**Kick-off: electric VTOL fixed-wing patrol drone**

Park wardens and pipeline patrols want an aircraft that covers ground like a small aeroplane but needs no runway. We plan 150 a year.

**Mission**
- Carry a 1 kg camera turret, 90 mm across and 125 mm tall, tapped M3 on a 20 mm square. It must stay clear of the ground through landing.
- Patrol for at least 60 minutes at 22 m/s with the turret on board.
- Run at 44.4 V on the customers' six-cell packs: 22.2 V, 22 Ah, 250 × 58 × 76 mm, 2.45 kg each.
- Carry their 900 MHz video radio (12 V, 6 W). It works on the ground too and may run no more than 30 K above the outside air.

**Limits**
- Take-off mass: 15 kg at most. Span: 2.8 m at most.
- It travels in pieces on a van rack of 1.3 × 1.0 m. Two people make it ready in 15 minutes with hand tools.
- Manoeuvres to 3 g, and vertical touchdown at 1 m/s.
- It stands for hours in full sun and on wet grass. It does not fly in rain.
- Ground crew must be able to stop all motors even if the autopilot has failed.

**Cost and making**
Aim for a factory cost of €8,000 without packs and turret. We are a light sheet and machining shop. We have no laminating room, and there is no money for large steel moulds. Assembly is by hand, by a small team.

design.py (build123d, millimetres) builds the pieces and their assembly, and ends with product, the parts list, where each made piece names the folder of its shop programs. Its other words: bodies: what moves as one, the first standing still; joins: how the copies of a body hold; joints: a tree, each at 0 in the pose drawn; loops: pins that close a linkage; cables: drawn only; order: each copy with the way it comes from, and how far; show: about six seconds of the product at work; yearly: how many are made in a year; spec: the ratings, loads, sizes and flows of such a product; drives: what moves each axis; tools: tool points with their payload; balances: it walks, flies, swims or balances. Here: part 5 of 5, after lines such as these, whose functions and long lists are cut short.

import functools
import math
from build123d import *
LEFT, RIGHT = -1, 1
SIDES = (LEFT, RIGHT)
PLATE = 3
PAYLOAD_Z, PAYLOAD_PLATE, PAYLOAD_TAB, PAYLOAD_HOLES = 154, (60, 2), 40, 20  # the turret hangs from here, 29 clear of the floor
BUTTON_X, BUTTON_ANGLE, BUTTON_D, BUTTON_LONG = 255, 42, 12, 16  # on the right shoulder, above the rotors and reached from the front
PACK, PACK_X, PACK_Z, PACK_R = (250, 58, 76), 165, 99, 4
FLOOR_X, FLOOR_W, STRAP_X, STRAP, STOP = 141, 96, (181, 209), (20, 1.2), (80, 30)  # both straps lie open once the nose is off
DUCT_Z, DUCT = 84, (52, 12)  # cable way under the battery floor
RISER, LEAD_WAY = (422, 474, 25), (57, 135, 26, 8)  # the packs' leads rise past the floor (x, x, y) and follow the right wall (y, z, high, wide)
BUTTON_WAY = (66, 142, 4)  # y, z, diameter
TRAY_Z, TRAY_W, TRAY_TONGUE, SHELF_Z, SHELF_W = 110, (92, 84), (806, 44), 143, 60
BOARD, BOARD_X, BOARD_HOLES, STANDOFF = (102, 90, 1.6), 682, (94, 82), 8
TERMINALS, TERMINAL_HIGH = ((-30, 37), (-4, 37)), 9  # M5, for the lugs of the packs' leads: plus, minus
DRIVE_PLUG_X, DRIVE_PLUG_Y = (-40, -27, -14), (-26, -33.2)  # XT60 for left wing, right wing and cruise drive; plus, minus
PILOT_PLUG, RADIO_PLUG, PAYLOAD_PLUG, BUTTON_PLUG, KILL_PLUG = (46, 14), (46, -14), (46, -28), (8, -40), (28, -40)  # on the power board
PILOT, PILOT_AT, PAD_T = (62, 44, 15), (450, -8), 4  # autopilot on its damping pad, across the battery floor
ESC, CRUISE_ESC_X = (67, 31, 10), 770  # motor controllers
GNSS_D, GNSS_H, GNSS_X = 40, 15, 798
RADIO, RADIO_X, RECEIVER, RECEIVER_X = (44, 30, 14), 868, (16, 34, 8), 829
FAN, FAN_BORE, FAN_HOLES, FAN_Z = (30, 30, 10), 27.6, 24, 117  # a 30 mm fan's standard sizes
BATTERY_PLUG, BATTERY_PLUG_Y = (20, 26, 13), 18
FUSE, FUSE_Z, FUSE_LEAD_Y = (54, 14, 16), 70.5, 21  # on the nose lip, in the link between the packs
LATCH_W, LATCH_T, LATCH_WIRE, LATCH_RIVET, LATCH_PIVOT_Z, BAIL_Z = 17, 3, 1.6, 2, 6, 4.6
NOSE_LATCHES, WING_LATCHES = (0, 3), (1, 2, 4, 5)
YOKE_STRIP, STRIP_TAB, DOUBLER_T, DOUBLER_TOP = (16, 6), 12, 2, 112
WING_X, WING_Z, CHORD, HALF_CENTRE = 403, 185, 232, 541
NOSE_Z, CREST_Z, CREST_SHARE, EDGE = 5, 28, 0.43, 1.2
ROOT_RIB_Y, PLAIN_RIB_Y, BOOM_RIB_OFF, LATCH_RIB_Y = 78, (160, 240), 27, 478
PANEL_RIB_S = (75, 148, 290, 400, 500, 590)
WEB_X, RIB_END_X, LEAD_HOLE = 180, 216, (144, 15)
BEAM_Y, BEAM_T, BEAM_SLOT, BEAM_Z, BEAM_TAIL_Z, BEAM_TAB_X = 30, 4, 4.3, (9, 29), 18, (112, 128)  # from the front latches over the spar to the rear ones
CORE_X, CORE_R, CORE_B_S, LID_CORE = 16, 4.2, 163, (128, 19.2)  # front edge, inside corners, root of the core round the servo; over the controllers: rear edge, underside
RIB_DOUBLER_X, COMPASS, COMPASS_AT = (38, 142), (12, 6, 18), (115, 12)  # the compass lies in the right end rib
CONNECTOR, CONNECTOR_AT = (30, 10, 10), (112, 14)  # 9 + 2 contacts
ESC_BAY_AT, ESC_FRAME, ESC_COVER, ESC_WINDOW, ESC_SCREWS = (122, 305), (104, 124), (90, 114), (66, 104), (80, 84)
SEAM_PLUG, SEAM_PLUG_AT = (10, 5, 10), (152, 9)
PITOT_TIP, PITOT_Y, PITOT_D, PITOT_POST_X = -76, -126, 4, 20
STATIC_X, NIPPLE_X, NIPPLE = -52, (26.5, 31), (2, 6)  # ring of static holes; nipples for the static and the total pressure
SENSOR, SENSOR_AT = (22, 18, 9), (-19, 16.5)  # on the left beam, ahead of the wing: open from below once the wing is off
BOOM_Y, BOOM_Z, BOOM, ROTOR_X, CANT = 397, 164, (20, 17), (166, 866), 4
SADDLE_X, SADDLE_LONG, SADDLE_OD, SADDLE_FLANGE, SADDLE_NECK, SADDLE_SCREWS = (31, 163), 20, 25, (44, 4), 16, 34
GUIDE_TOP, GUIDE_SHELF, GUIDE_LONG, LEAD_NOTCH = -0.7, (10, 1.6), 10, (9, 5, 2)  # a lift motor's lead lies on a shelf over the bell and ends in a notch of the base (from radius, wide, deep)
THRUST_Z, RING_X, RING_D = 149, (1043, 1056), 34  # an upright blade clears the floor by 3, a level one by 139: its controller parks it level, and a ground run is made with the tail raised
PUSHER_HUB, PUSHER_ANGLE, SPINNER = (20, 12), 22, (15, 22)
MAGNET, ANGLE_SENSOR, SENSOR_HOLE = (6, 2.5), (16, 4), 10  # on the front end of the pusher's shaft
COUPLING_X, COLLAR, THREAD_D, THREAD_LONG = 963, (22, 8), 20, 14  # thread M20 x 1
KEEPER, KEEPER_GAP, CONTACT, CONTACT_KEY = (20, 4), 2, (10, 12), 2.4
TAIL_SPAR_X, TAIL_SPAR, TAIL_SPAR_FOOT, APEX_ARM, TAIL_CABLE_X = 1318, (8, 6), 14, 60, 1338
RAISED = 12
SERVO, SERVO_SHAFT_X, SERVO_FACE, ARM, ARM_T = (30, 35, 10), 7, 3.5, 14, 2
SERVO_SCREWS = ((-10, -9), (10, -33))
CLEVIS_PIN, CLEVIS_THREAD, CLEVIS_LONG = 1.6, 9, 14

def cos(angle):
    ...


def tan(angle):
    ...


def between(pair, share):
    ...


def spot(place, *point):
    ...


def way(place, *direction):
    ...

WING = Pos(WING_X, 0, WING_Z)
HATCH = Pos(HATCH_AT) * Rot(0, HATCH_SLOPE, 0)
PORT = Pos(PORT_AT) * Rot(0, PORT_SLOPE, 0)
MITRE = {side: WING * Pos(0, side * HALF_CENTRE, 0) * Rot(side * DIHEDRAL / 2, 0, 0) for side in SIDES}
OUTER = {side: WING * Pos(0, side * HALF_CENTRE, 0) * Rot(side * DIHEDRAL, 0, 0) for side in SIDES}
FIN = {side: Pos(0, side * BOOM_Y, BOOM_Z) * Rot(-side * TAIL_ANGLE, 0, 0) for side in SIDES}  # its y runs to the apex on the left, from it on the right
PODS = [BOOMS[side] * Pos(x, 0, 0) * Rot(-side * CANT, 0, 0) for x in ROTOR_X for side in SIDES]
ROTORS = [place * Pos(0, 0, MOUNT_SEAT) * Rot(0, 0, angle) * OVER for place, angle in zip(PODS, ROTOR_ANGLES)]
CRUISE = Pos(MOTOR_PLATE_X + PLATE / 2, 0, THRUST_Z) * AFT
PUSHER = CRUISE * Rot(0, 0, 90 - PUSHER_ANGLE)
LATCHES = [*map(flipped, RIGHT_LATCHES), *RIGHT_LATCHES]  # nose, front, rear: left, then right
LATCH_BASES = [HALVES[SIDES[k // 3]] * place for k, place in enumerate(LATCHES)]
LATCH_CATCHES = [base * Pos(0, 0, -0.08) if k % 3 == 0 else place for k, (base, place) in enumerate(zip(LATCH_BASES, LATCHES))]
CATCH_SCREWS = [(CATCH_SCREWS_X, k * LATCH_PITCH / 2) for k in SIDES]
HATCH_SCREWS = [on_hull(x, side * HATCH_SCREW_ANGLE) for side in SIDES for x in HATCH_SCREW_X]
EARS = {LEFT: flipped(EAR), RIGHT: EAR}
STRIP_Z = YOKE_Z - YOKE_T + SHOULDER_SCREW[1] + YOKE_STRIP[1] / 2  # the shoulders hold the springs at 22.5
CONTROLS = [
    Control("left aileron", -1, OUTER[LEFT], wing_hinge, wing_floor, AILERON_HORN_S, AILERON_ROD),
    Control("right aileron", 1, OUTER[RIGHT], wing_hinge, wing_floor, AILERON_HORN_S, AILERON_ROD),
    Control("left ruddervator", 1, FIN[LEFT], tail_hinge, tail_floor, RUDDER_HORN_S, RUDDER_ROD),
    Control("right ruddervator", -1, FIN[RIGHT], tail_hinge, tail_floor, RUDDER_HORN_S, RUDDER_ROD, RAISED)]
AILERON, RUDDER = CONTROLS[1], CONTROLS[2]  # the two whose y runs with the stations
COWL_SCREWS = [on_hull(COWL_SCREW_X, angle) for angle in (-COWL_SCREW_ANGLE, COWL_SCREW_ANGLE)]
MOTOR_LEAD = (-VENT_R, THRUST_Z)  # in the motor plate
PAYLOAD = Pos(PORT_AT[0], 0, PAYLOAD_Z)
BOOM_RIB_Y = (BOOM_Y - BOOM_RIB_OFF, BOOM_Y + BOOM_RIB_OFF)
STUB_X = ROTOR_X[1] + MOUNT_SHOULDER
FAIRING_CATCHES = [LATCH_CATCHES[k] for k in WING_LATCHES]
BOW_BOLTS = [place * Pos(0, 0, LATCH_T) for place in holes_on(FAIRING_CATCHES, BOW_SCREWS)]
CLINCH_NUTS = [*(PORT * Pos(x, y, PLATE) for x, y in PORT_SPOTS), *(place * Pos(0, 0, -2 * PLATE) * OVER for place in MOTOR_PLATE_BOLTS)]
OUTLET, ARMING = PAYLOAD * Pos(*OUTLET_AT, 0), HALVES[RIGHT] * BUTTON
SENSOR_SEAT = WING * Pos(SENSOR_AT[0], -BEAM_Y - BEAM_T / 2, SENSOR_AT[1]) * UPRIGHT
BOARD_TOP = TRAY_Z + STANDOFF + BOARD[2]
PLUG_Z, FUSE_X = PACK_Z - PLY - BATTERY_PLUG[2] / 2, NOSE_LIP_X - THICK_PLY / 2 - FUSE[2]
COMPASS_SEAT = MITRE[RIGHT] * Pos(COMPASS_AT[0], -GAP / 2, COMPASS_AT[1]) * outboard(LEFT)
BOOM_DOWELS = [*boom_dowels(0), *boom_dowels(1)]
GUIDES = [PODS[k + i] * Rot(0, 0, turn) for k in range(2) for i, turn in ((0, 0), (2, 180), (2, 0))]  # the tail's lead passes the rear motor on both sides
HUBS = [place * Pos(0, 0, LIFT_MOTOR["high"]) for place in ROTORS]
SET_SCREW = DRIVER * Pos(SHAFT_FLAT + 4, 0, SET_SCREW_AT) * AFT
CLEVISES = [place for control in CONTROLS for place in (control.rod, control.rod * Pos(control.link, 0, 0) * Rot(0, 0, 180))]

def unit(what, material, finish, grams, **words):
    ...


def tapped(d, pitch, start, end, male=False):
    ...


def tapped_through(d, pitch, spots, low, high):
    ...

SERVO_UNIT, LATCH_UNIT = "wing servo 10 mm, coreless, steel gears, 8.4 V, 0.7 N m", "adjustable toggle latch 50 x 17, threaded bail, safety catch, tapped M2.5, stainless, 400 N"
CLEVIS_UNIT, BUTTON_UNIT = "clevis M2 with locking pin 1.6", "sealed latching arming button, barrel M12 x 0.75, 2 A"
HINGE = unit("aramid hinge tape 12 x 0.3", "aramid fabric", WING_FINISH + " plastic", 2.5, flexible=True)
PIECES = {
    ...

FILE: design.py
    "Latch catch": unit("catch plate 17 mm, tapped M2.5, stainless", "stainless steel 304", "stainless steel", 3.5, threads=tapped_through(2.5, 0.45, CATCH_SCREWS, LATCH_T, 0)),
    "Fairing catch": unit("catch plate 17 mm, two holes 2.7, stainless", "stainless steel 304", "stainless steel", 3.5),
    "Servo case": unit(SERVO_UNIT, "aluminium", "grey anodised", 24, threads=tapped_through(2, 0.4, SERVO_SCREWS, -SERVO[2] / 2, SERVO[2] / 2)),
    "Servo arm": unit(SERVO_UNIT, "steel", "black anodised", 2),
    "Clevis": unit(CLEVIS_UNIT, "steel", "black steel", 0.9, threads=[tapped(2, 0.4, (CLEVIS_LONG, 0, 0), (CLEVIS_THREAD - 1, 0, 0))]),
    "Clevis pin": unit(CLEVIS_UNIT, "steel", "steel", 0.1),
    **{f"{side} {surface} hinge": HINGE for side in ("Left", "Right") for surface in ("aileron", "ruddervator")},
}

# ---------------------------------------------------------------- bodies, joints and joins

HANDS = ("Left", "Right")
ROTOR_NAMES = ("front left rotor", "front right rotor", "rear left rotor", "rear right rotor")
PROPELLERS = ("Clockwise propeller-1", "Anticlockwise propeller-1", "Anticlockwise propeller-2", "Clockwise propeller-2")
SURFACES = [control.name.capitalize() for control in CONTROLS]
ROD_NAMES = ("Aileron rod-1", "Aileron rod-2", "Ruddervator rod-1", "Ruddervator rod-2")
THROWS = (20, 20, 25, 25)
PANEL_RIBS = [*(f"Panel rib {letter}" for letter in "ABCDEF"), "Tip rib"]
TAIL_RIBS = ("Tail root rib", "Tail rib A", "Tail rib B", "Tail end rib")
FRAMES = ("Nose frame-1", "Pack frame-1", "Wing frame-1", "Bay frame-1", "Rear frame-1", "Hatch frame-1", "Leg frame-1", "Firewall-1")
KEEL_TAPES, NOSE_TAPES, BOWS = ("Front keel tape-1", "Rear keel tape-1"), ("Nose keel tape-1", "Nose crown tape-1"), ("Fairing bow-1", "Rear bow-1")


def one(name, k):
    return f"{name}-{k + 1}"


def lot(name, k, size):
    """The copies of a piece that belong to the k-th place that takes so many."""
    return [one(name, k * size + i) for i in range(size)]


def xyz(vector):
    return [round(value, 4) for value in Vector(vector)]


def hinge(name, on, moves, place, axis=(0, 0, 1), **words):
    return {"name": name, "type": "hinge", "on": on, "moves": moves, "at": xyz(place.position), "axis": xyz(way(place, *axis)), **words}


def glued(copy, *others):
    return [[copy, other, "glue"] for other in others]


def centre_rib_copies(k):
    return [one("Root rib", k), *lot("Plain rib", k, 2), *lot("Boom rib", k, 2), one("Latch rib", k), one("End rib", k)]


def centre_cores(k):
    return [f"{HANDS[k]} root core-1", one("Plain core", k), one("Nose core", k), *lot("Sleeve core", k, 2)]


def lid_cores(k):
    """They hang under the upper skin, and go in after the wing's frame."""
    return [one(name, k) for name in ("Controller core", "Boom nose core", "Boom lid core")]


def panel_cores(k):
    return [f"{HANDS[k]} seam core-1", *(f"{HANDS[k]} core {letter}-1" for letter in "ABCD")]


def tail_cores(k):
    return [one(f"Tail core {letter}", k) for letter in "ABC"]


BODIES = {"airframe": [], "pusher": ["Cruise motor bell-1", "Shaft magnet-1", "Propeller driver-1", "Set screw-1", "Pusher propeller-1", "Pusher washer-1", "Spinner nut-1"]}
JOINTS = [hinge("pusher", "airframe", "pusher", PUSHER)]
DRIVES = [{"joint": "pusher", "by": ["Cruise motor stator-1", "Cruise motor bell-1"], "rated": 0.5, "peak": 1.0, "speed": 66000}]
LOOPS = []
for k, name in enumerate(ROTOR_NAMES):
    BODIES[name] = [one("Lift motor bell", k), PROPELLERS[k], one("Propeller clamp", k), *lot("Propeller screw", k, 2)]
    JOINTS.append(hinge(name, "airframe", name, ROTORS[k], (0, 0, 1 if k in (0, 3) else -1)))
    DRIVES.append({"joint": name, "by": [one("Lift motor stator", k), one("Lift motor bell", k)], "rated": 0.95, "peak": 1.4, "speed": 43200})  # 59 N of thrust at 7200 rpm; with the payload a front rotor hovers on 35 N and 0.82 N m
for k, control in enumerate(CONTROLS):
    name, raised = control.name, RAISED * (k == 3)
    BODIES[name] = [SURFACES[k] + "-1", one("Control horn", k)]
    BODIES[name + " arm"] = [one("Servo arm", k)]
    BODIES[name + " rod"] = [ROD_NAMES[k], *lot("Clevis", k, 2), *lot("Rod nut", k, 2), *lot("Clevis pin", k, 2)]
    JOINTS += [hinge(name, "airframe", name, control.frame * control.hinge, range=[raised - THROWS[k], raised + THROWS[k]], flexes=SURFACES[k] + " hinge-1"),
               hinge(name + " servo", "airframe", name + " arm", control.arm, (0, 1, 0)),
               hinge(name + " link", name + " arm", name + " rod", control.rod, (0, 1, 0))]
    LOOPS.append({"between": [name + " rod", name], "at": xyz(spot(control.rod, control.link, 0, 0)), "axis": xyz(way(control.rod, 0, 1, 0)), "type": "ball"})  # a clevis pin with play in the horn
    DRIVES.append({"joint": name, "by": [one("Servo case", k), one("Servo arm", k)], "rated": 0.25, "peak": 0.85, "speed": 290})  # at the hinge, after arm, rod and horn

# Glue is epoxy; round the cruise drive, a grade for 120 C. Screws in metal without a lock nut are set with threadlocker.
# Skins grow in the sun and carbon does not: outboard of the anchors, of the joiners and of the tail's root rib, the ribs slide on their spars.
JOINS = [
    *glued("Left side-1", "Right side-1", "Hatch sill-1", *KEEL_TAPES, "Inlet screen-1", *FRAMES), *glued("Right side-1", "Hatch sill-1", *KEEL_TAPES, "Inlet screen-1", *FRAMES),
    *([one("Latch lever", k), one(other, k), "linked"] for k in range(len(LATCHES)) for other in ("Latch base", "Latch bail")),  # riveted and sprung pivots; each toggle lies shut, past its dead centre
    *glued("Left nose-1", "Right nose-1", *NOSE_TAPES), *glued("Right nose-1", *NOSE_TAPES), *glued("Nose lip-1", "Nose frame-1", "Fuse holder-1"),
    *glued("Battery floor-1", *FRAMES[:4], "Battery stop-1", *lot("Battery socket", 0, 2)),
    *glued("Avionics tray-1", *FRAMES[4:6]), *glued("Radio shelf-1", *FRAMES[5:7]), *glued("Fan seat-1", "Leg frame-1"),
    *glued("Damping pad-1", "Battery floor-1", "Autopilot-1"),  # self-adhesive, and peels off
    *glued("Cruise controller-1", "Avionics tray-1"), *glued("Radio shelf-1", "Satellite receiver-1", "Control receiver-1", "Heat sink-1"),  # hook-and-loop tape
    *glued("Telemetry radio-1", "Heat sink-1"),  # thermal tape
    *glued("Wing deck-1", *FRAMES[2:5], *lot("Wing socket", 0, 2)), *glued("Keel-1", *FRAMES[6:]), *glued("Payload frame-1", *FRAMES[3:5]), *glued("Payload plate-1", *FRAMES[3:5]),
    *glued("Motor plate-1", "Cowl seat-1", "Firewall bush-1", "Angle sensor-1"), *glued("Shaft magnet-1", "Cruise motor bell-1"), ["Antenna grommet-1", "Radio hatch-1", "snap"],
    *([one("Clinch nut", k), ("Payload frame-1", "Firewall-1")[k // 4], "press"] for k in range(len(CLINCH_NUTS))),  # clinched: the sheet flows into the nut's undercut
    *([ferrule, "Payload plate-1", "press"] for ferrule in lot("Payload ferrule", 0, 4)),  # clinched likewise
    *([one("Payload screw", k), one("Payload ferrule", k), "linked"] for k in range(4)),
    *([one("Clevis pin", k), one("Clevis", k), "press"] for k in range(len(CLEVISES))),  # held by the clevis's own spring lock
    *([one("Battery strap", i), other, "tie"] for i in range(2) for other in ("Battery floor-1", *lot("Battery pack", 0, 2))),  # drawn tight and shut on its own hooks
    *glued("Centre bottom-1", "Centre top-1", "Wing floor-1", "Pitot post-1", *lot("Hard point", 0, 4), *lot("Controller frame", 0, 2), *lot("Centre web", 0, 2)),
    *glued("Wing floor-1", *lot("Wing dowel", 0, 2), *lot("Wing plug", 0, 2), *lot("Root rib", 0, 2)), *glued("Pitot tube-1", "Pitot post-1"),
    *glued("Centre top-1", *BOWS), *(join for beam in lot("Fairing beam", 0, 2) for join in glued(beam, "Centre spar-1", "Wing floor-1", "Centre bottom-1", *BOWS)), *glued("Airspeed sensor-1", "Fairing beam-1"),
    *glued("Compass-1", "End rib-2"),
    *glued("Apex joiner-1", "Apex cap-1"), *glued("Apex cap-1", *lot("Tail end rib", 0, 2)),
]
for k, hand in enumerate(HANDS):
    ribs, tail_set = [one(name, k) for name in ("Panel root rib", *PANEL_RIBS)], [one(name, k) for name in TAIL_RIBS]
    JOINS += [
        [one("Battery plug", k), one("Battery socket", k), "press"],  # held by the spring of its contacts
        *glued(one("Yoke strip", k), *FRAMES[2:4], *lot("Frame doubler", 0, 2)), *glued(one("Frame doubler", k), FRAMES[2 + k]),
        *glued(one("Front rail", k), f"{hand} side-1", *FRAMES[1:3]), *glued(one("Rear rail", k), f"{hand} side-1", FRAMES[4], FRAMES[5]),
        *glued("Centre spar-1", *centre_rib_copies(k)[:-2], one("Spar anchor", k)), *glued(one("Controller core", k), "Centre top-1", one("Plain rib", 2 * k + 1), one("Boom rib", 2 * k)),
        *(join for core in lid_cores(k)[1:] for join in glued(core, "Centre top-1", *lot("Boom rib", k, 2))), *glued(one("Boom floor core", k), "Centre bottom-1"),
        *glued(one("Spar anchor", k), *lot("Boom rib", k, 2)), *glued(one("End rib doubler", k), *(one(name, k) for name in ("End rib", "Main sleeve", "Rear sleeve"))),
        *(join for holder in ("Centre bottom-1", "Centre top-1") for join in glued(holder, *centre_rib_copies(k), one("Spar anchor", k), *centre_cores(k), f"{hand} centre tape-1")),
        *glued(one("Centre web", k), "Centre top-1", *centre_rib_copies(k)[:-1]), *glued(one("Seam socket", k), one("End rib", k)),
        *(join for name in ("Main sleeve", "Rear sleeve") for join in glued(one(name, k), *centre_rib_copies(k)[-3:])),
        *(join for point in lot("Hard point", k, 2) for join in glued(point, *lot("Boom rib", k, 2))),
        *glued(one("Controller cover", k), *lot("Lift controller", k, 2)),  # thermal tape
        *glued(one("Boom tube", k), *lot("Boom saddle", k, 2), one("Front mount", k), one("Rear mount", k), *lot("Boom dowel", k, 4)),
        *glued(one("Front mount", k), one("Lead guide", 3 * k)), *glued(one("Rear mount", k), *lot("Lead guide", k, 3)[1:]),
        *glued(one("Cable bush", k), one("Boom saddle", 2 * k + 1)),
        *glued(one("Boom stub", k), one("Rear mount", k), one("Coupling socket", k)), *glued(one("Tail socket", k), one("Coupling socket", k)),
        *glued(one("Front pod", k), one("Front mount", k)), *glued(one("Rear pod", k), one("Rear mount", k)),
        *glued(f"{hand} panel bottom-1", f"{hand} panel top-1", one("Servo frame", k)), *glued(one("Panel web", k), *ribs),
        *(join for face in ("bottom", "top") for join in glued(f"{hand} panel {face}-1", *ribs, one("Panel web", k), *panel_cores(k), f"{hand} panel tape-1")),
        *glued(one("Panel spar", k), *ribs[:3]), *glued(one("Main joiner", k), *ribs[:3]), *glued(one("Rear joiner", k), *ribs[:3]),
        *glued(f"{hand} tip-1", ribs[-1]), *glued(one("Seam plug", k), ribs[0]), *([one("Wing latch", k), edge, "snap"] for edge in (ribs[0], f"{hand} panel top-1")),
        *glued(f"{hand} aileron hinge-1", f"{hand} panel top-1", f"{hand} aileron-1"), *glued(one("Control horn", k), f"{hand} aileron-1"),
        *glued(f"{hand} tail bottom-1", f"{hand} tail top-1", one("Servo frame", k + 2)), *glued(one("Tail web", k), *tail_set),
        *(join for face in ("bottom", "top") for join in glued(f"{hand} tail {face}-1", *tail_set, one("Tail web", k), *tail_cores(k), one("Tail edge tape", k))),
        *glued(one("Tail spar", k), tail_set[0], one("Tail shoe", k)), *glued(one("Tail shoe", k), tail_set[0]),
        *glued(one("Tail tube", k), one("Tail shoe", k), one("Coupling plug", k), one("Ring keeper", k)), *glued(one("Tail plug", k), one("Coupling plug", k)),
        *glued(f"{hand} ruddervator hinge-1", f"{hand} tail top-1", f"{hand} ruddervator-1"), *glued(one("Control horn", k + 2), f"{hand} ruddervator-1"),
    ]

# ---------------------------------------------------------------- order of assembly

FRONT, BACK, ABOVE, BELOW = (-1, 0, 0), (1, 0, 0), (0, 0, 1), (0, 0, -1)


def put(copies, direction=None, travel=60, **words):
    step = {"put": [copies] if isinstance(copies, str) else list(copies), **words}
    return {**step, "from": xyz(direction), "travel": travel} if direction is not None else step


def along(place, sign=1):
    return way(place, 0, 0, sign)


def drive_in(copies, places, travel=20):
    return [put(copy, along(place), travel) for copy, place in zip(copies, places)]


def group(name, *parts):
    return {"group": name, "steps": list(parts)}


def threaded_on(copies, direction, travel):
    return [put(copy, direction, travel) for copy in copies]


def latch_steps(k):
    """A latch's base and lever on a side, with what backs it."""
    place = LATCH_BASES[k]
    if k in NOSE_LATCHES:
        backing, screws = one("Backing plate", k // 3), lot("Latch screw", k // 3, 2)
    else:
        backing, screws = one(("Front rail", "Rear rail")[k % 3 - 1], k // 3), lot("Rail screw", WING_LATCHES.index(k), 2)
    return [put([one("Latch base", k), one("Latch lever", k)], along(place), 20), put(backing, along(place, -1), 20), put(screws, along(place, -1), 20)]


def nose_catch_steps(k):
    place = LATCH_CATCHES[NOSE_LATCHES[k]]
    return [put(one("Latch catch", k), along(place), 20), put(one("Backing plate", k + 2), along(place, -1), 20), put(lot("Latch screw", k + 2, 2), along(place, -1), 20)]


def latched(*latches):
    return [put(one("Latch bail", k), in_place="opened") for k in latches]


def control_steps(k):
    control, down = CONTROLS[k], along(CONTROLS[k].frame, -1)
    across, ahead = way(control.rod, 0, 1, 0), way(control.rod, -1, 0, 0)
    servo = group(f"{control.name} servo", put([one("Servo case", k), one("Servo arm", k)]),
                  put(one("Servo cover", k), way(control.arm, 1, 0, 0), 30), put(lot("Servo screw", k, 2), down, 15))
    rod = group(f"{control.name} rod", put(ROD_NAMES[k]), *(put(one(name, 2 * k + i), end, 20) for i, end in enumerate((ahead, -ahead)) for name in ("Rod nut", "Clevis")))
    return [group(control.name, put(SURFACES[k] + "-1"), put(one("Control horn", k), along(control.surface, -1), 20)), put("@" + control.name, way(control.frame, 1, 0, 0), 60),
            put(SURFACES[k] + " hinge-1", -down, 20), servo, put("@" + servo["group"], down, 30), put(lot("Servo cover screw", k, 4), down, 15),
            rod, put("@" + rod["group"], along(control.rod, -1), 30), put(lot("Clevis pin", k, 2), across, 12)]


def side_steps(k):
    latches = [step for i in range(3) for step in latch_steps(3 * k + i)]
    button = [put("Arming button-1", along(ARMING), 30), put("Arming button nut-1", along(ARMING, -1), 30)] if SIDES[k] == RIGHT else []
    return group(f"{HANDS[k]} side", put(f"{HANDS[k]} side-1"), *latches, *button)


def panel_steps(k):
    side, hand = SIDES[k], HANDS[k]
    out, up, inward_way = way(OUTER[side], 0, side, 0), along(OUTER[side]), way(MITRE[side], 0, -side, 0)
    frame = group(f"{hand} panel frame", put(one("Panel spar", k)), *threaded_on([one(name, k) for name in PANEL_RIBS[:-1]], out, 600), put(one("Panel root rib", k), -out, 20),
                  *threaded_on([one("Main joiner", k), one("Rear joiner", k)], inward_way, 180), put(one("Seam plug", k), inward_way, 20))
    return group(f"{hand} panel", put(f"{hand} panel bottom-1"), put(one("Servo frame", k), up), put(panel_cores(k), up), frame, put("@" + frame["group"], up), put(one("Tip rib", k), up),
                 put(one("Panel web", k), BACK), put(f"{hand} panel top-1", up), put(f"{hand} panel tape-1", FRONT), put(f"{hand} tip-1", out), *control_steps(k))


def tail_steps(k):
    side, hand = SIDES[k], HANDS[k]
    rise, up = way(FIN[side], 0, -side, 0), along(FIN[side])
    frame = group(f"{hand} tail frame", put(one("Tail shoe", k)), put(one("Tail spar", k), rise), *threaded_on([one(name, k) for name in TAIL_RIBS], rise, 480))
    return group(f"{hand} tail", put(f"{hand} tail bottom-1"), put(one("Servo frame", k + 2), up), frame, put("@" + frame["group"], up), put(tail_cores(k), up), put(one("Tail web", k), BACK),
                 put(f"{hand} tail top-1", up), put(one("Tail edge tape", k), FRONT), *control_steps(k + 2))


def tail_tube_steps(k):
    """Each tube is coupled to its boom while it is still free to turn and find the key of its plug."""
    tube_set = group(f"{HANDS[k]} tail tube", put(one("Tail tube", k)), *threaded_on([one(name, k) for name in ("Ring keeper", "Coupling ring", "Coupling plug", "Tail plug")], FRONT, 60))
    return [tube_set, put("@" + tube_set["group"], BACK)]  # pushed home while its ring is turned


def boom_steps(k):
    motors = [step for i, end in ((k, "Front"), (k + 2, "Rear")) for step in (
        put(one(f"{end} pod", k), along(PODS[i])),
        put([one("Lift motor base", i), one("Lift motor stator", i), *lot("Lift motor bearing", i, 2), one("Lift motor bell", i)], along(PODS[i], -1)),
        put(lot("Lift motor screw", i, 4), along(PODS[i]), 20))]
    guides = [put(copy, path=[xyz(way(place, -GUIDE_LONG - 1, 0, 0)), xyz(way(place, 0, 0, -30))]) for copy, place in zip(lot("Lead guide", k, 3), GUIDES[3 * k:])]
    return group(f"{HANDS[k]} boom", put(one("Boom tube", k)), put(one("Boom saddle", 2 * k), FRONT, 280), put(one("Boom saddle", 2 * k + 1), BACK, 300),
                 put(one("Cable bush", k), ABOVE, 20), put(one("Front mount", k), FRONT), put(one("Rear mount", k), BACK), *drive_in(lot("Boom dowel", k, 4), BOOM_DOWELS[4 * k:]), *guides,
                 put(one("Boom stub", k), BACK), put(one("Coupling socket", k), BACK),
                 put(one("Coupling washer", k), in_place="opened"),  # stretched over the thread
                 put(one("Tail socket", k), BACK), *motors)


def wing_frame_steps(k):
    side = SIDES[k]
    out, mitre = (0, side, 0), way(MITRE[side], 0, side, 0)
    ribs = centre_rib_copies(k)
    return [*threaded_on([one("Fairing beam", k), *ribs[:4], one("Spar anchor", k), *ribs[4:-1], one("End rib doubler", k), ribs[-1]], out, HALF_CENTRE), *threaded_on([one("Main sleeve", k), one("Rear sleeve", k)], mitre, 170), put(one("Seam socket", k), mitre, 20),
            put(one("Wing latch", k), ABOVE), *(put(lot(name, k, 2), (0, -side, 0), 15) for name in ("Wing latch washer", "Wing latch screw")),
            put(lot("Hard point", k, 2), BELOW, 20), put(one("Centre web", k), ABOVE)]


CRUISE_DRIVE = group(
    "cruise drive", put("Motor plate-1"), put("Firewall bush-1", FRONT), put("Cowl seat-1", BACK),
    put(["Cruise motor base-1", "Cruise motor stator-1", *lot("Cruise motor bearing", 0, 2), "Cruise motor bell-1"], BACK), put(lot("Cruise motor screw", 0, 4), FRONT, 20),
    put("Shaft magnet-1", FRONT, 20), put("Angle sensor-1", FRONT, 20), put("Propeller driver-1", BACK), put("Set screw-1", along(SET_SCREW), 20))
CRUTCH = group(
    "crutch", put("Bay frame-1"), put("Frame doubler-2", FRONT), put(lot("Yoke strip", 0, 2), FRONT), put("Battery floor-1", FRONT), put("Battery stop-1", ABOVE),
    *threaded_on(["Frame doubler-1", *FRAMES[2::-1], "Nose lip-1"], FRONT, 260), put("Fuse holder-1", FRONT), put(lot("Battery socket", 0, 2), FRONT),
    group("port", put("Payload frame-1"), put(lot("Clinch nut", 0, 4), along(PORT), 20)), put("@port", way(PORT, 1, 0, 0)),
    group("payload plate", put("Payload plate-1"), *(put([one("Payload ferrule", k), one("Payload screw", k)], ABOVE, 20) for k in range(4)),
          put("Payload socket-1", BELOW, 30), put("Payload socket nut-1", ABOVE, 30)), put("@payload plate", BACK),
    put("Rear frame-1", BACK), group("tray", put("Avionics tray-1"), put(lot("Standoff", 0, 4), ABOVE, 20), put(lot("Board screw", 0, 4), BELOW, 20)), put("@tray", BACK),
    put("Hatch frame-1", BACK, 80), put("Radio shelf-1", BACK), put("Leg frame-1", BACK), put("Fan seat-1", BELOW), put("Keel-1", BACK),
    group("firewall", put("Firewall-1"), put(lot("Clinch nut", 1, 4), FRONT, 20)), put("@firewall", BACK),
    put("Wing deck-1", ABOVE), put(lot("Wing socket", 0, 2), ABOVE), put(KEEL_TAPES, BELOW))
CENTRE_WING = group(
    "centre wing", put("Centre bottom-1"), put(lot("Controller frame", 0, 2), ABOVE), put("Wing floor-1", ABOVE), put([*centre_cores(0), *centre_cores(1), *lot("Boom floor core", 0, 2)], ABOVE),
    group("wing frame", put("Centre spar-1"), *wing_frame_steps(0), *wing_frame_steps(1), put(BOWS, ABOVE),
          put("Airspeed sensor-1", along(SENSOR_SEAT), 20), put("Compass-1", along(COMPASS_SEAT, -1), 25)), put("@wing frame", ABOVE),
    put(lot("Wing dowel", 0, 2), ABOVE), put(lot("Wing plug", 0, 2), ABOVE), put([*lid_cores(0), *lid_cores(1)], ABOVE),
    group("pitot", put("Pitot post-1"), put("Pitot tube-1", BELOW, 20)), put("@pitot", ABOVE),
    # The finished outer panels go on, their joiners waxed, while the glue of the sleeves is wet: it cures with the sleeves on the joiners' own pitch.
    *(step for k, side in enumerate(SIDES) for step in (panel_steps(k), put(f"@{HANDS[k]} panel", way(MITRE[side], 0, side, 0), 170))),
    put("Centre top-1", ABOVE), put([f"{hand} centre tape-1" for hand in HANDS], FRONT, 100),
    *drive_in(lot("Fairing catch", 0, 4), FAIRING_CATCHES), *drive_in(lot("Bow screw", 0, 8), BOW_BOLTS),
    *(step for k in range(2) for step in (
        group(f"controllers {k + 1}", put(one("Controller cover", k)), put(lot("Lift controller", k, 2), ABOVE)), put(f"@controllers {k + 1}", BELOW),
        put(lot("Controller cover screw", k, 4), BELOW, 20), boom_steps(k), put(f"@{HANDS[k]} boom", BELOW), put(lot("Saddle screw", k, 4), BELOW, 25))))

ORDER = [
    CRUTCH, put("@crutch"), side_steps(1), put("@Right side", (0, RIGHT, 0), 120), put(["Hatch sill-1", "Inlet screen-1"], (0, LEFT, 0), 100), side_steps(0), put("@Left side", (0, LEFT, 0), 120),
    group("gear", put("Leg yoke-1"), *(step for k, side in enumerate(SIDES) for step in (put(one("Front leg", k), along(EARS[side])), put(lot("Leg screw", k, 3), along(EARS[side]), 20)))),
    put(lot("Rubber spring", 0, 4), BELOW, 30), put("@gear", BELOW), put(lot("Yoke screw", 0, 4), BELOW, 45),
    put("Rear leg-1", BELOW), put(lot("Keel screw", 0, 3), (0, RIGHT, 0), 60), CRUISE_DRIVE, put("@cruise drive", BACK), put(lot("Motor plate screw", 0, 4), BACK, 40),
    put("Cruise controller-1", path=[[0, 0, 2], [-75, 0, 0], [0, 0, 100]]),
    put("Power board-1", turn={"at": [BOARD_X, -BOARD[1] / 2, BOARD_TOP], "axis": [1, 0, 0], "angle": 30}, path=[[0, 6, 0], [0, 0, 100]]), put(lot("Board screw", 1, 4), ABOVE, 100),
    put("Radio fan-1", ABOVE, 90), put(lot("Fan screw", 0, 2), ABOVE, 90), put("Heat sink-1", ABOVE),
    put("Damping pad-1", ABOVE, 120), put("Autopilot-1", ABOVE, 120), put(["Satellite receiver-1", "Control receiver-1", "Telemetry radio-1"], ABOVE),
    group("radio hatch", put("Radio hatch-1"), put("Antenna grommet-1", along(HATCH), 20)), put("@radio hatch", along(HATCH)), *drive_in(lot("Hatch screw", 0, 6), HATCH_SCREWS), put("Antenna-1", ABOVE),
    put("Belly hatch-1", along(PORT, -1), 40), put(lot("Belly hatch screw", 0, 4), along(PORT, -1), 30),
    put("Tail cowl-1", BACK, 130), *drive_in(lot("Cowl screw", 0, 2), COWL_SCREWS), put("Pusher propeller-1", BACK), put("Pusher washer-1", BACK), put("Spinner nut-1", BACK),
    CENTRE_WING, put("@centre wing", ABOVE, 100), *latched(*WING_LATCHES), *tail_tube_steps(0), *tail_tube_steps(1),
    group("tail", put("Apex joiner-1"), put("Apex cap-1", ABOVE), *(step for k, side in enumerate(SIDES) for step in (tail_steps(k), put(f"@{HANDS[k]} tail", way(FIN[side], 0, side, 0), 80)))),
    put("@tail", BACK, 100),  # bonded on the coupled tubes, which clocks both plugs for good
    *(step for k, hub in enumerate(HUBS) for step in (put(PROPELLERS[k], along(hub), 20), put(one("Propeller clamp", k), along(hub), 20), put(lot("Propeller screw", k, 2), along(hub), 20))),
    put("Battery pack-1", FRONT, 300), put("Battery pack-2", FRONT, 300), put(lot("Battery strap", 0, 2), in_place="tied"),
    put(lot("Battery plug", 0, 2), FRONT, 30),  # last of the electrics, with the arming button off
    group("nose", put("Right nose-1"), put("Left nose-1", (0, LEFT, 0)), put("Nose keel tape-1", ABOVE, 30), put("Nose crown tape-1", BELOW, 30), *nose_catch_steps(0), *nose_catch_steps(1)),
    put("@nose", FRONT, 120), *latched(*NOSE_LATCHES),
]

# ---------------------------------------------------------------- cables

def cable(d, colour, *corners):
    """A cable along straight runs, bent at each corner to a little over three diameters."""
    points, radius = [Vector(corner) for corner in corners], 3.2 * d
    ways = [(b - a).normalized() for a, b in zip(points, points[1:])]
    through = [(points[0], ways[0])]
    for corner, before, after in zip(points[1:], ways, ways[1:]):
        half = before.get_angle(after) / 2
        through.append((corner - before * radius * tan(half), before))
        if half > 15:
            through.append((corner + (after - before).normalized() * radius * (1 / cos(half) - 1), (before + after).normalized()))
        through.append((corner + after * radius * tan(half), after))
    return {"d": d, "finish": f"{colour} rubber", "through": [["airframe", xyz(point), xyz(direction)] for point, direction in (*through, (points[-1], ways[-1]))]}


def within(place, side, *points):
    return [spot(place, x, side * y, z) for x, y, z in points]


def from_board(pad, high):
    return [(BOARD_X + pad[0], pad[1], z) for z in (BOARD_TOP, high)]


def from_pilot(row, column, high):
    """Row: -1 ahead, 1 behind; column: 0 on the left to 3 on the right."""
    return [(PILOT_AT[0] + 15 * row, PILOT_AT[1] + 13 * (column - 1.5), z) for z in (PACK_Z + PAD_T + PILOT[2] - 4, high)]


def power_cables():
    """The packs' leads run as a close pair, under the floor and along the right wall of the payload bay; the wings' pass over its ceiling."""
    front, rear, esc_top, esc_end = FLOOR_X - BATTERY_PLUG[0], FLOOR_X + BATTERY_PLUG[0], TRAY_Z + ESC[2], CRUISE_ESC_X + ESC[0] / 2
    inner, outer, socket_x, socket_z = BATTERY_PLUG_Y - 5, BATTERY_PLUG_Y + 5, WING_X + CONNECTOR_AT[0], WING_Z - CONNECTOR[2]
    wall, lug, low, high, socket_y = LEAD_WAY[0], BOARD_TOP + TERMINAL_HIGH, 160.5, 166.5, CONNECTOR_AT[1]
    (plus_x, terminal_y), (minus_x, _) = ((BOARD_X + x, y) for x, y in TERMINALS)
    over_strip = STRIP_Z + YOKE_STRIP[1] / 2 + 4.5
    runs = [
        *(cable(5.5, "yellow", (rear, side * outer, PLUG_Z), (rear + 8, side * outer, PLUG_Z), (FUSE_X - 14, side * FUSE_LEAD_Y, FUSE_Z), (FUSE_X, side * FUSE_LEAD_Y, FUSE_Z)) for side in SIDES),
        cable(5.5, "red", (rear, inner, PLUG_Z), (rear + 6, inner, PLUG_Z), (rear + 21, inner, DUCT_Z), (250, inner, DUCT_Z), (300, 20, DUCT_Z), (398, 20, DUCT_Z), (414, 24, over_strip), (426, 36, over_strip), (442, 37, over_strip + 1),
              (474, wall, lug), (plus_x, wall, lug), (plus_x, terminal_y, lug)),
        cable(5.5, "black", (rear, -inner, PLUG_Z), (rear + 6, -inner, PLUG_Z), (rear + 21, -inner, DUCT_Z), (250, -inner, DUCT_Z), (300, 14, DUCT_Z), (398, 14, DUCT_Z), (418, 17, over_strip), (434, 29, over_strip + 0.5),
              (472, wall, lug + 7), (630, wall, lug + 7), (minus_x, wall, lug + 2), (minus_x, terminal_y, lug)),
        cable(5, "black", (esc_end, 0, esc_top - 2.6), (esc_end + 8, 0, esc_top - 2.6), (838, -22, 126), (912, -22, 126), (945, *MOTOR_LEAD), (CRUISE.position.X + 3, *MOTOR_LEAD))]
    for side in SIDES:
        pack_y = side * (PACK[1] + 1) / 2
        runs += [cable(5.5, hue, (PACK_X, pack_y + i * 6, 150), (front - 26, pack_y + i * 6, 150), (front - 26, side * BATTERY_PLUG_Y + i * 5, PLUG_Z), (front, side * BATTERY_PLUG_Y + i * 5, PLUG_Z))
                 for i, hue in ((LEFT, "red"), (RIGHT, "black"))]
    for k, (colour, pole, other) in enumerate(zip(("red", "black"), DRIVE_PLUG_Y, DRIVE_PLUG_Y[::-1])):
        left_x, right_x, cruise_y = socket_x - 2 - 9 * k, socket_x - 11 + 9 * k, -4 - 7 * k
        runs += [cable(4.5, colour, (left_x, -socket_y, socket_z), (left_x, -socket_y, low), (left_x - pole - socket_y + 6, pole, low), *from_board((DRIVE_PLUG_X[0], pole), low)[::-1]),
                 cable(4.5, colour, (right_x, socket_y, socket_z), (right_x, socket_y, low), (right_x - other - socket_y + 6, -other, low), (572 - 3 * k, -other, low), (612, -other - 30, high),
                       *from_board((DRIVE_PLUG_X[1], pole), high)[::-1]),
                 cable(4, colour, *from_board((DRIVE_PLUG_X[2], pole), 156), (700, cruise_y, 156), (esc_end - ESC[0] + 5, cruise_y, 156), (esc_end - ESC[0] + 5, cruise_y, esc_top))]
    return runs


def signal_cables():
    """Over the ceiling of the payload bay, clear of the packs' leads."""
    esc_top, esc_end, lane, socket_x, socket_z = TRAY_Z + ESC[2], CRUISE_ESC_X + ESC[0] / 2, 171, WING_X + CONNECTOR_AT[0] + 11, WING_Z - CONNECTOR[2]
    outlet_x, outlet_y, outlet_z = spot(OUTLET, 0, 0, 10)
    receiver_y, radio_y, button_y, button_z = RECEIVER[1] / 2, RADIO[1] / 2, *BUTTON_WAY[:2]
    return [
        *(cable(3.5, "grey", *from_pilot(1, column, 163), (488, side * 4, 163), (socket_x - 18, side * 4, 163), (socket_x, side * CONNECTOR_AT[1], 163), (socket_x, side * CONNECTOR_AT[1], socket_z))
          for column, side in ((1, LEFT), (2, RIGHT))),
        cable(3, "grey", *from_pilot(1, 0, lane), (484, -41, lane), (640, -41, lane), (680, -38, lane), *from_board(PILOT_PLUG, lane)[::-1]),
        cable(2.5, "grey", *from_pilot(-1, 0, lane), (478, -46, lane), (640, -46, lane), (690, -42, 168), (745, -28, 160), (790, -28, 156), (RADIO_X - 14, -28, 148), (RADIO_X - 14, -radio_y, 148)),
        cable(2, "grey", *from_pilot(-1, 1, lane), (481, 40, lane), (640, 40, lane), (690, 30, 166), (747, 20, 150), (747, 8, 138), (747, 8, esc_top)),
        cable(2.5, "grey", *from_pilot(-1, 2, lane), (479, 44, lane), (640, 44, lane), (700, 35, lane), (745, 20, 164), (765, 0, 153), (GNSS_X - GNSS_D / 2, 0, 153)),
        cable(2.5, "grey", *from_pilot(-1, 3, lane), (477, 48, lane), (640, 48, lane), (700, 40, lane), (745, 28, 162), (790, 28, 156), (RECEIVER_X, 28, 147), (RECEIVER_X, receiver_y, 147)),
        cable(2, "grey", *from_pilot(1, 3, lane), (484, 36, lane), (590, 36, lane), (outlet_x - 1.5, outlet_y + 1.5, lane + 1), (outlet_x - 1.5, outlet_y + 1.5, outlet_z)),
        cable(2, "red", (outlet_x, outlet_y - 2, outlet_z), (outlet_x, outlet_y - 2, 175), (640, 12, 175), (690, -20, 176), *from_board(PAYLOAD_PLUG, 176)[::-1]),
        cable(2.2, "blue", (outlet_x + 1.5, outlet_y + 1.2, outlet_z), (outlet_x + 1.5, outlet_y + 1.2, 175), (640, 17, 175), (690, -8, 177), (745, -22, 172), (790, -29, 164), (RADIO_X - 4, -27, 159), (RADIO_X + 12, -27, 150), (RADIO_X + 12, -radio_y, 150)),
        cable(2.5, "red", *from_board(RADIO_PLUG, 165), (760, -26, 165), (790, -29, 160), (RADIO_X, -29, 153), (RADIO_X, -radio_y, 153)),
        cable(1.5, "red", (RADIO_X, radio_y, 152), (RADIO_X, 34, 152), (RADIO_X, 34, FAN_Z + 4), (RADIO_X, FAN[1] / 2, FAN_Z + 4)),
        cable(2, "grey", *from_board(KILL_PLUG, 152), (745, -28, 153), (790, -28, 150), (RECEIVER_X, -25, 146), (RECEIVER_X, -receiver_y, 146)),
        cable(2, "grey", spot(ARMING, 0, 0, -BUTTON_LONG), spot(ARMING, 0, 0, -BUTTON_LONG - 7.5), (272, 42, 179), (282, 65, 178), (300, button_y, 160), (306, button_y, button_z), (400, button_y, button_z), (470, LEAD_WAY[0], button_z + 1),
              (640, LEAD_WAY[0], button_z + 1), (690, 20, button_z + 1), *from_board(BUTTON_PLUG, button_z)[::-1]),
        cable(2, "grey", (esc_end - 5, 8, esc_top), (esc_end - 5, 8, 130), (838, 22, 126), (912, 22, 126), (945, 0, THRUST_Z), spot(CRUISE, 0, 0, -PLATE - ANGLE_SENSOR[1]))]


def wing_cables(side):
    """Through the centre wing, down the rear saddle into the boom, and on into the outer panel and the tail."""
    (x, y), top, boom, drop = CONNECTOR_AT, CONNECTOR[2], BOOM_Z - WING_Z, SADDLE_X[1]
    inner, outer = (ESC_BAY_AT[1] + k * ESC[0] / 2 for k in SIDES)
    front, rear = (at - WING_X - k * (LEAD_NOTCH[0] + 1) for at, k in zip(ROTOR_X, SIDES))
    shelf, beside = boom + GUIDE_TOP + 2.4, (BOOM_Y + 3.5, boom + 3.2)  # the lift leads lie on their guides, and the tail's lead beside them
    across = between((PANEL_RIB_S[1], CORE_B_S), 0.5) + 2  # the aileron's lead crosses the spar behind the joiners' ends
    aileron, rudder = (spot(control.local, control.bay_x - 3, -SERVO_FACE - SERVO[1], 9.3) for control in (AILERON, RUDDER))
    return [
        cable(5, "black", *within(WING, side, (x - 11, y, top), (x - 11, y, 26.2), (x - 11, 36, 26.2), (x - 11, 66, 15), (x - 11, 225, 12), (x - 11, 245, 9.8), (x - 11, inner, 9.8))),
        cable(5, "black", *within(WING, side, (x - 2, y, top), (x - 2, y, 26.2), (x + 12, 31, 26.2), (147, 60, 9.8), (147, inner, 9.8))),
        cable(4.5, "black", *within(WING, side, (98, outer, 9.6), (98, BOOM_Y - 2.2, 9.6), (drop + 2.4, BOOM_Y - 2.2, 9.6), (drop + 2.4, BOOM_Y - 2.2, boom - 1), (drop - 60, BOOM_Y, shelf), (front, BOOM_Y, shelf))),
        cable(4.5, "black", *within(WING, side, (132, outer, 9.6), (132, BOOM_Y + 2.3, 9.6), (drop + 0.2, BOOM_Y + 2.3, 9.6), (drop + 0.2, BOOM_Y + 2.3, boom - 1), (drop + 40, BOOM_Y, boom - 2), (drop + 160, BOOM_Y, boom - 2), (drop + 200, BOOM_Y, shelf), (rear, BOOM_Y, shelf))),
        cable(2.2, "orange", *within(WING, side, (x + 6, y, top), (x + 6, y, 20), (x + 6, 36, 20), (114, 60, 17.5), (114, outer, 17.5), (114, outer + 25, 12.9), (114, BOOM_Y - 2.4, 12.9), (drop - 2.6, BOOM_Y - 2.4, 12.9), (drop - 2.6, BOOM_Y - 2.4, boom + 3.5),
                                     (drop + 60, BOOM_Y - 2.4, boom + 3.5), (drop + 140, *beside), (STUB_X - WING_X, *beside), (COUPLING_X - CONTACT[1] - WING_X, BOOM_Y, boom + 2))),
        cable(2.2, "orange", *within(WING, side, (x + 11, y, top), (x + 11, y, 20), (143, 33, 20), (158, 52, 9), (158, 255, 9), (158, 269, 13.4), (LEAD_HOLE[0], 325, LEAD_HOLE[1]), (LEAD_HOLE[0], 432, LEAD_HOLE[1]),
                                     (SEAM_PLUG_AT[0], 466, 9), (SEAM_PLUG_AT[0], HALF_CENTRE - SEAM_PLUG[2] - 0.6, 9))),
        cable(2.2, "orange", *within(OUTER[side], side, (SEAM_PLUG_AT[0], SEAM_PLUG[2] + 0.3, 8.5), (SEAM_PLUG_AT[0], across, 8.5), (130, across, 16), (aileron.X, across, 16), (aileron.X, 181, aileron.Z), aileron)),
        cable(2.2, "orange", *within(FIN[side], -side, (COUPLING_X + CONTACT[1] + 1, 0, 0), (TAIL_CABLE_X, 0, 0), (rudder.X, 30, 0), (rudder.X, 178, 0), (rudder.X, 192, rudder.Z), rudder))]


def compass_lead():
    """From the right wing plug, beside the tail's lead and on through the latch rib."""
    (x, y), (at, z), outer = CONNECTOR_AT, COMPASS_AT, ESC_BAY_AT[1] + ESC[0] / 2
    return cable(2, "grey", *within(WING, RIGHT, (x + 3.3, y, CONNECTOR[2]), (x + 3.3, y, 20), (x + 3.3, 36, 20), (111, 60, 17.5), (111, outer, 17.5), (111, outer + 25, 13), (111, BOOM_RIB_Y[1] + 10, 13),
                                    (at, LATCH_RIB_Y - 10, z), (at, LATCH_RIB_Y + 10, z)), spot(COMPASS_SEAT, 0, 0, COMPASS[2]))


def pitot_lines():
    (x, z), nipple = SENSOR_AT, PITOT_Y + PITOT_D / 2 + NIPPLE[1]
    face, y = x + SENSOR[0] / 2, -BEAM_Y - BEAM_T / 2 - SENSOR[2] / 2
    hoses = [cable(3, "white", *within(WING, RIGHT, (at, nipple, NOSE_Z), (at, nipple + 6, NOSE_Z), (lane, -92, 10.5), (lane, -66, 10.5), (lane, y, z + port), (face, y, z + port)))
             for at, lane, port in zip(NIPPLE_X, (27, 33), (-4, 4))]
    return [*hoses, cable(2.2, "grey", *within(WING, RIGHT, (x, -BEAM_Y - BEAM_T / 2, z), (x, -20, z), (30, -22, 27.5), (CONNECTOR_AT[0] + 13, -17, 27.5), (CONNECTOR_AT[0] + 13, -17, CONNECTOR[2])))]


# Rails. 44.4 V (50.4 full), 47 A in hover and 133 A for seconds with all five motors at their peak: two 6S packs through their 150 A anti-spark plugs, which isolate
#   the aircraft, in series over a 150 A fuse, and by 8 AWG leads with lugs to the M5 terminals of the power board and its shunt.
# Motor bus: behind a MOSFET switch on the board, which starts softly. Three fused branches leave on XT60 plugs: a 12 AWG pair (53 A, fuse 60 A) to each wing connector,
#   and a 14 AWG pair (27 A, fuse 40 A) to the cruise controller. A fault in one opens its own fuse and leaves the others and the avionics alive.
# Avionics: ahead of the switch, on a 5 A fuse. Three converters: 8 V, 4 A for the four servos; 5 V, 3 A for autopilot, receivers and sensors;
#   12 V, 1 A for the radio with its fan and, over a 1.5 A fuse of its own, 1 A for the payload socket.
# Lift motors: one 40 A controller each in the centre wing, fed with its signal from the wing plug; a three-core lead runs down the rear saddle and along the boom.
#   The controllers' leads have plugs, and slack in the 18 mm at each end of the bay. These motors have no brake or encoder: their controllers stop them.
# Cruise motor: the 40 A controller on the tray, by a plugged three-core lead through the motor plate. The angle sensor reads the magnet on its shaft;
#   at zero throttle the controller turns the pusher to the level angle that it was taught and holds it there. A landing does not wait for that:
#   after a fault of the cruise drive the blade is free, and the ground turns it aside.
# Servos: autopilot outputs and 8 V through the wing connectors, by three-core leads (supply, return, signal); the ailerons' cross the seam plugs, the ruddervators' the tail couplings.
# Sensors: the airspeed sensor on I2C through the left wing connector, with a hose each to the pitot's total and static nipple;
#   the compass on CAN through the right wing connector, 120 from the nearest motor lead and 180 from a controller: under 1 uT at full throttle;
#   satellite receiver and both radios on serial ports of the autopilot. The radio's fan runs from the radio's own 12 V, whenever that is on.
# Payload socket: 12 V and ground from the board, a serial pair from the autopilot that aims and triggers, and two Ethernet pairs that take its video to the radio.
# Stop: the switch of the motor bus is on only while the arming button is latched in and the control receiver's kill output is low. Both are wired to it directly,
#   so either cuts all five drives whatever the autopilot does; avionics and servos stay powered.
CABLES = [*power_cables(), *signal_cables(), *wing_cables(LEFT), *wing_cables(RIGHT), compass_lead(), *pitot_lines()]

SPIN = {name: 1440 for name in ROTOR_NAMES}
product = {
    "name": "VTOL patrol drone",
    "yearly": 150,
    "pieces": PIECES,
    "bodies": BODIES,
    "joins": JOINS,
    "joints": JOINTS,
    "loops": LOOPS,
    "drives": DRIVES,
    "tools": [{"on": "Payload plate-1", "at": xyz(PAYLOAD.position), "payload_kg": 1}],
    "balances": True,
    "cables": CABLES,
    "order": ORDER,
    "show": [
        {"move": SPIN, "seconds": 1.5, "steady": True},
        {"move": {**{name: 2 * turn for name, turn in SPIN.items()}, "pusher": 1440}, "seconds": 1.5, "steady": True},
        {"move": {"pusher": 2520, "left aileron": 20, "right aileron": -20, "left ruddervator": -25, "right ruddervator": RAISED - 25}, "seconds": 1, "steady": True},
        {"move": {"pusher": 3600, "left aileron": -20, "right aileron": 20, "left ruddervator": -25, "right ruddervator": RAISED + 25}, "seconds": 1, "steady": True},
        {"move": {"pusher": 4680, "left aileron": 0, "right aileron": 0, "left ruddervator": 0, "right ruddervator": 0}, "seconds": 1, "steady": True},
        {"move": {**{name: 3 * turn for name, turn in SPIN.items()}, "pusher": 4680 + PUSHER_ANGLE}, "seconds": 1.5, "steady": True}],
    "spec": {
        "grams": 11000,
        "volts": 44.4,
        "mates": [["Payload plate-1", f"holes {PAYLOAD_HOLES}"]],
        "loads": [{"on": "Payload plate-1", "newtons": 30, "way": [0, 0, -1], "at": xyz(PAYLOAD.position)}]},  # the payload at 3 g
}
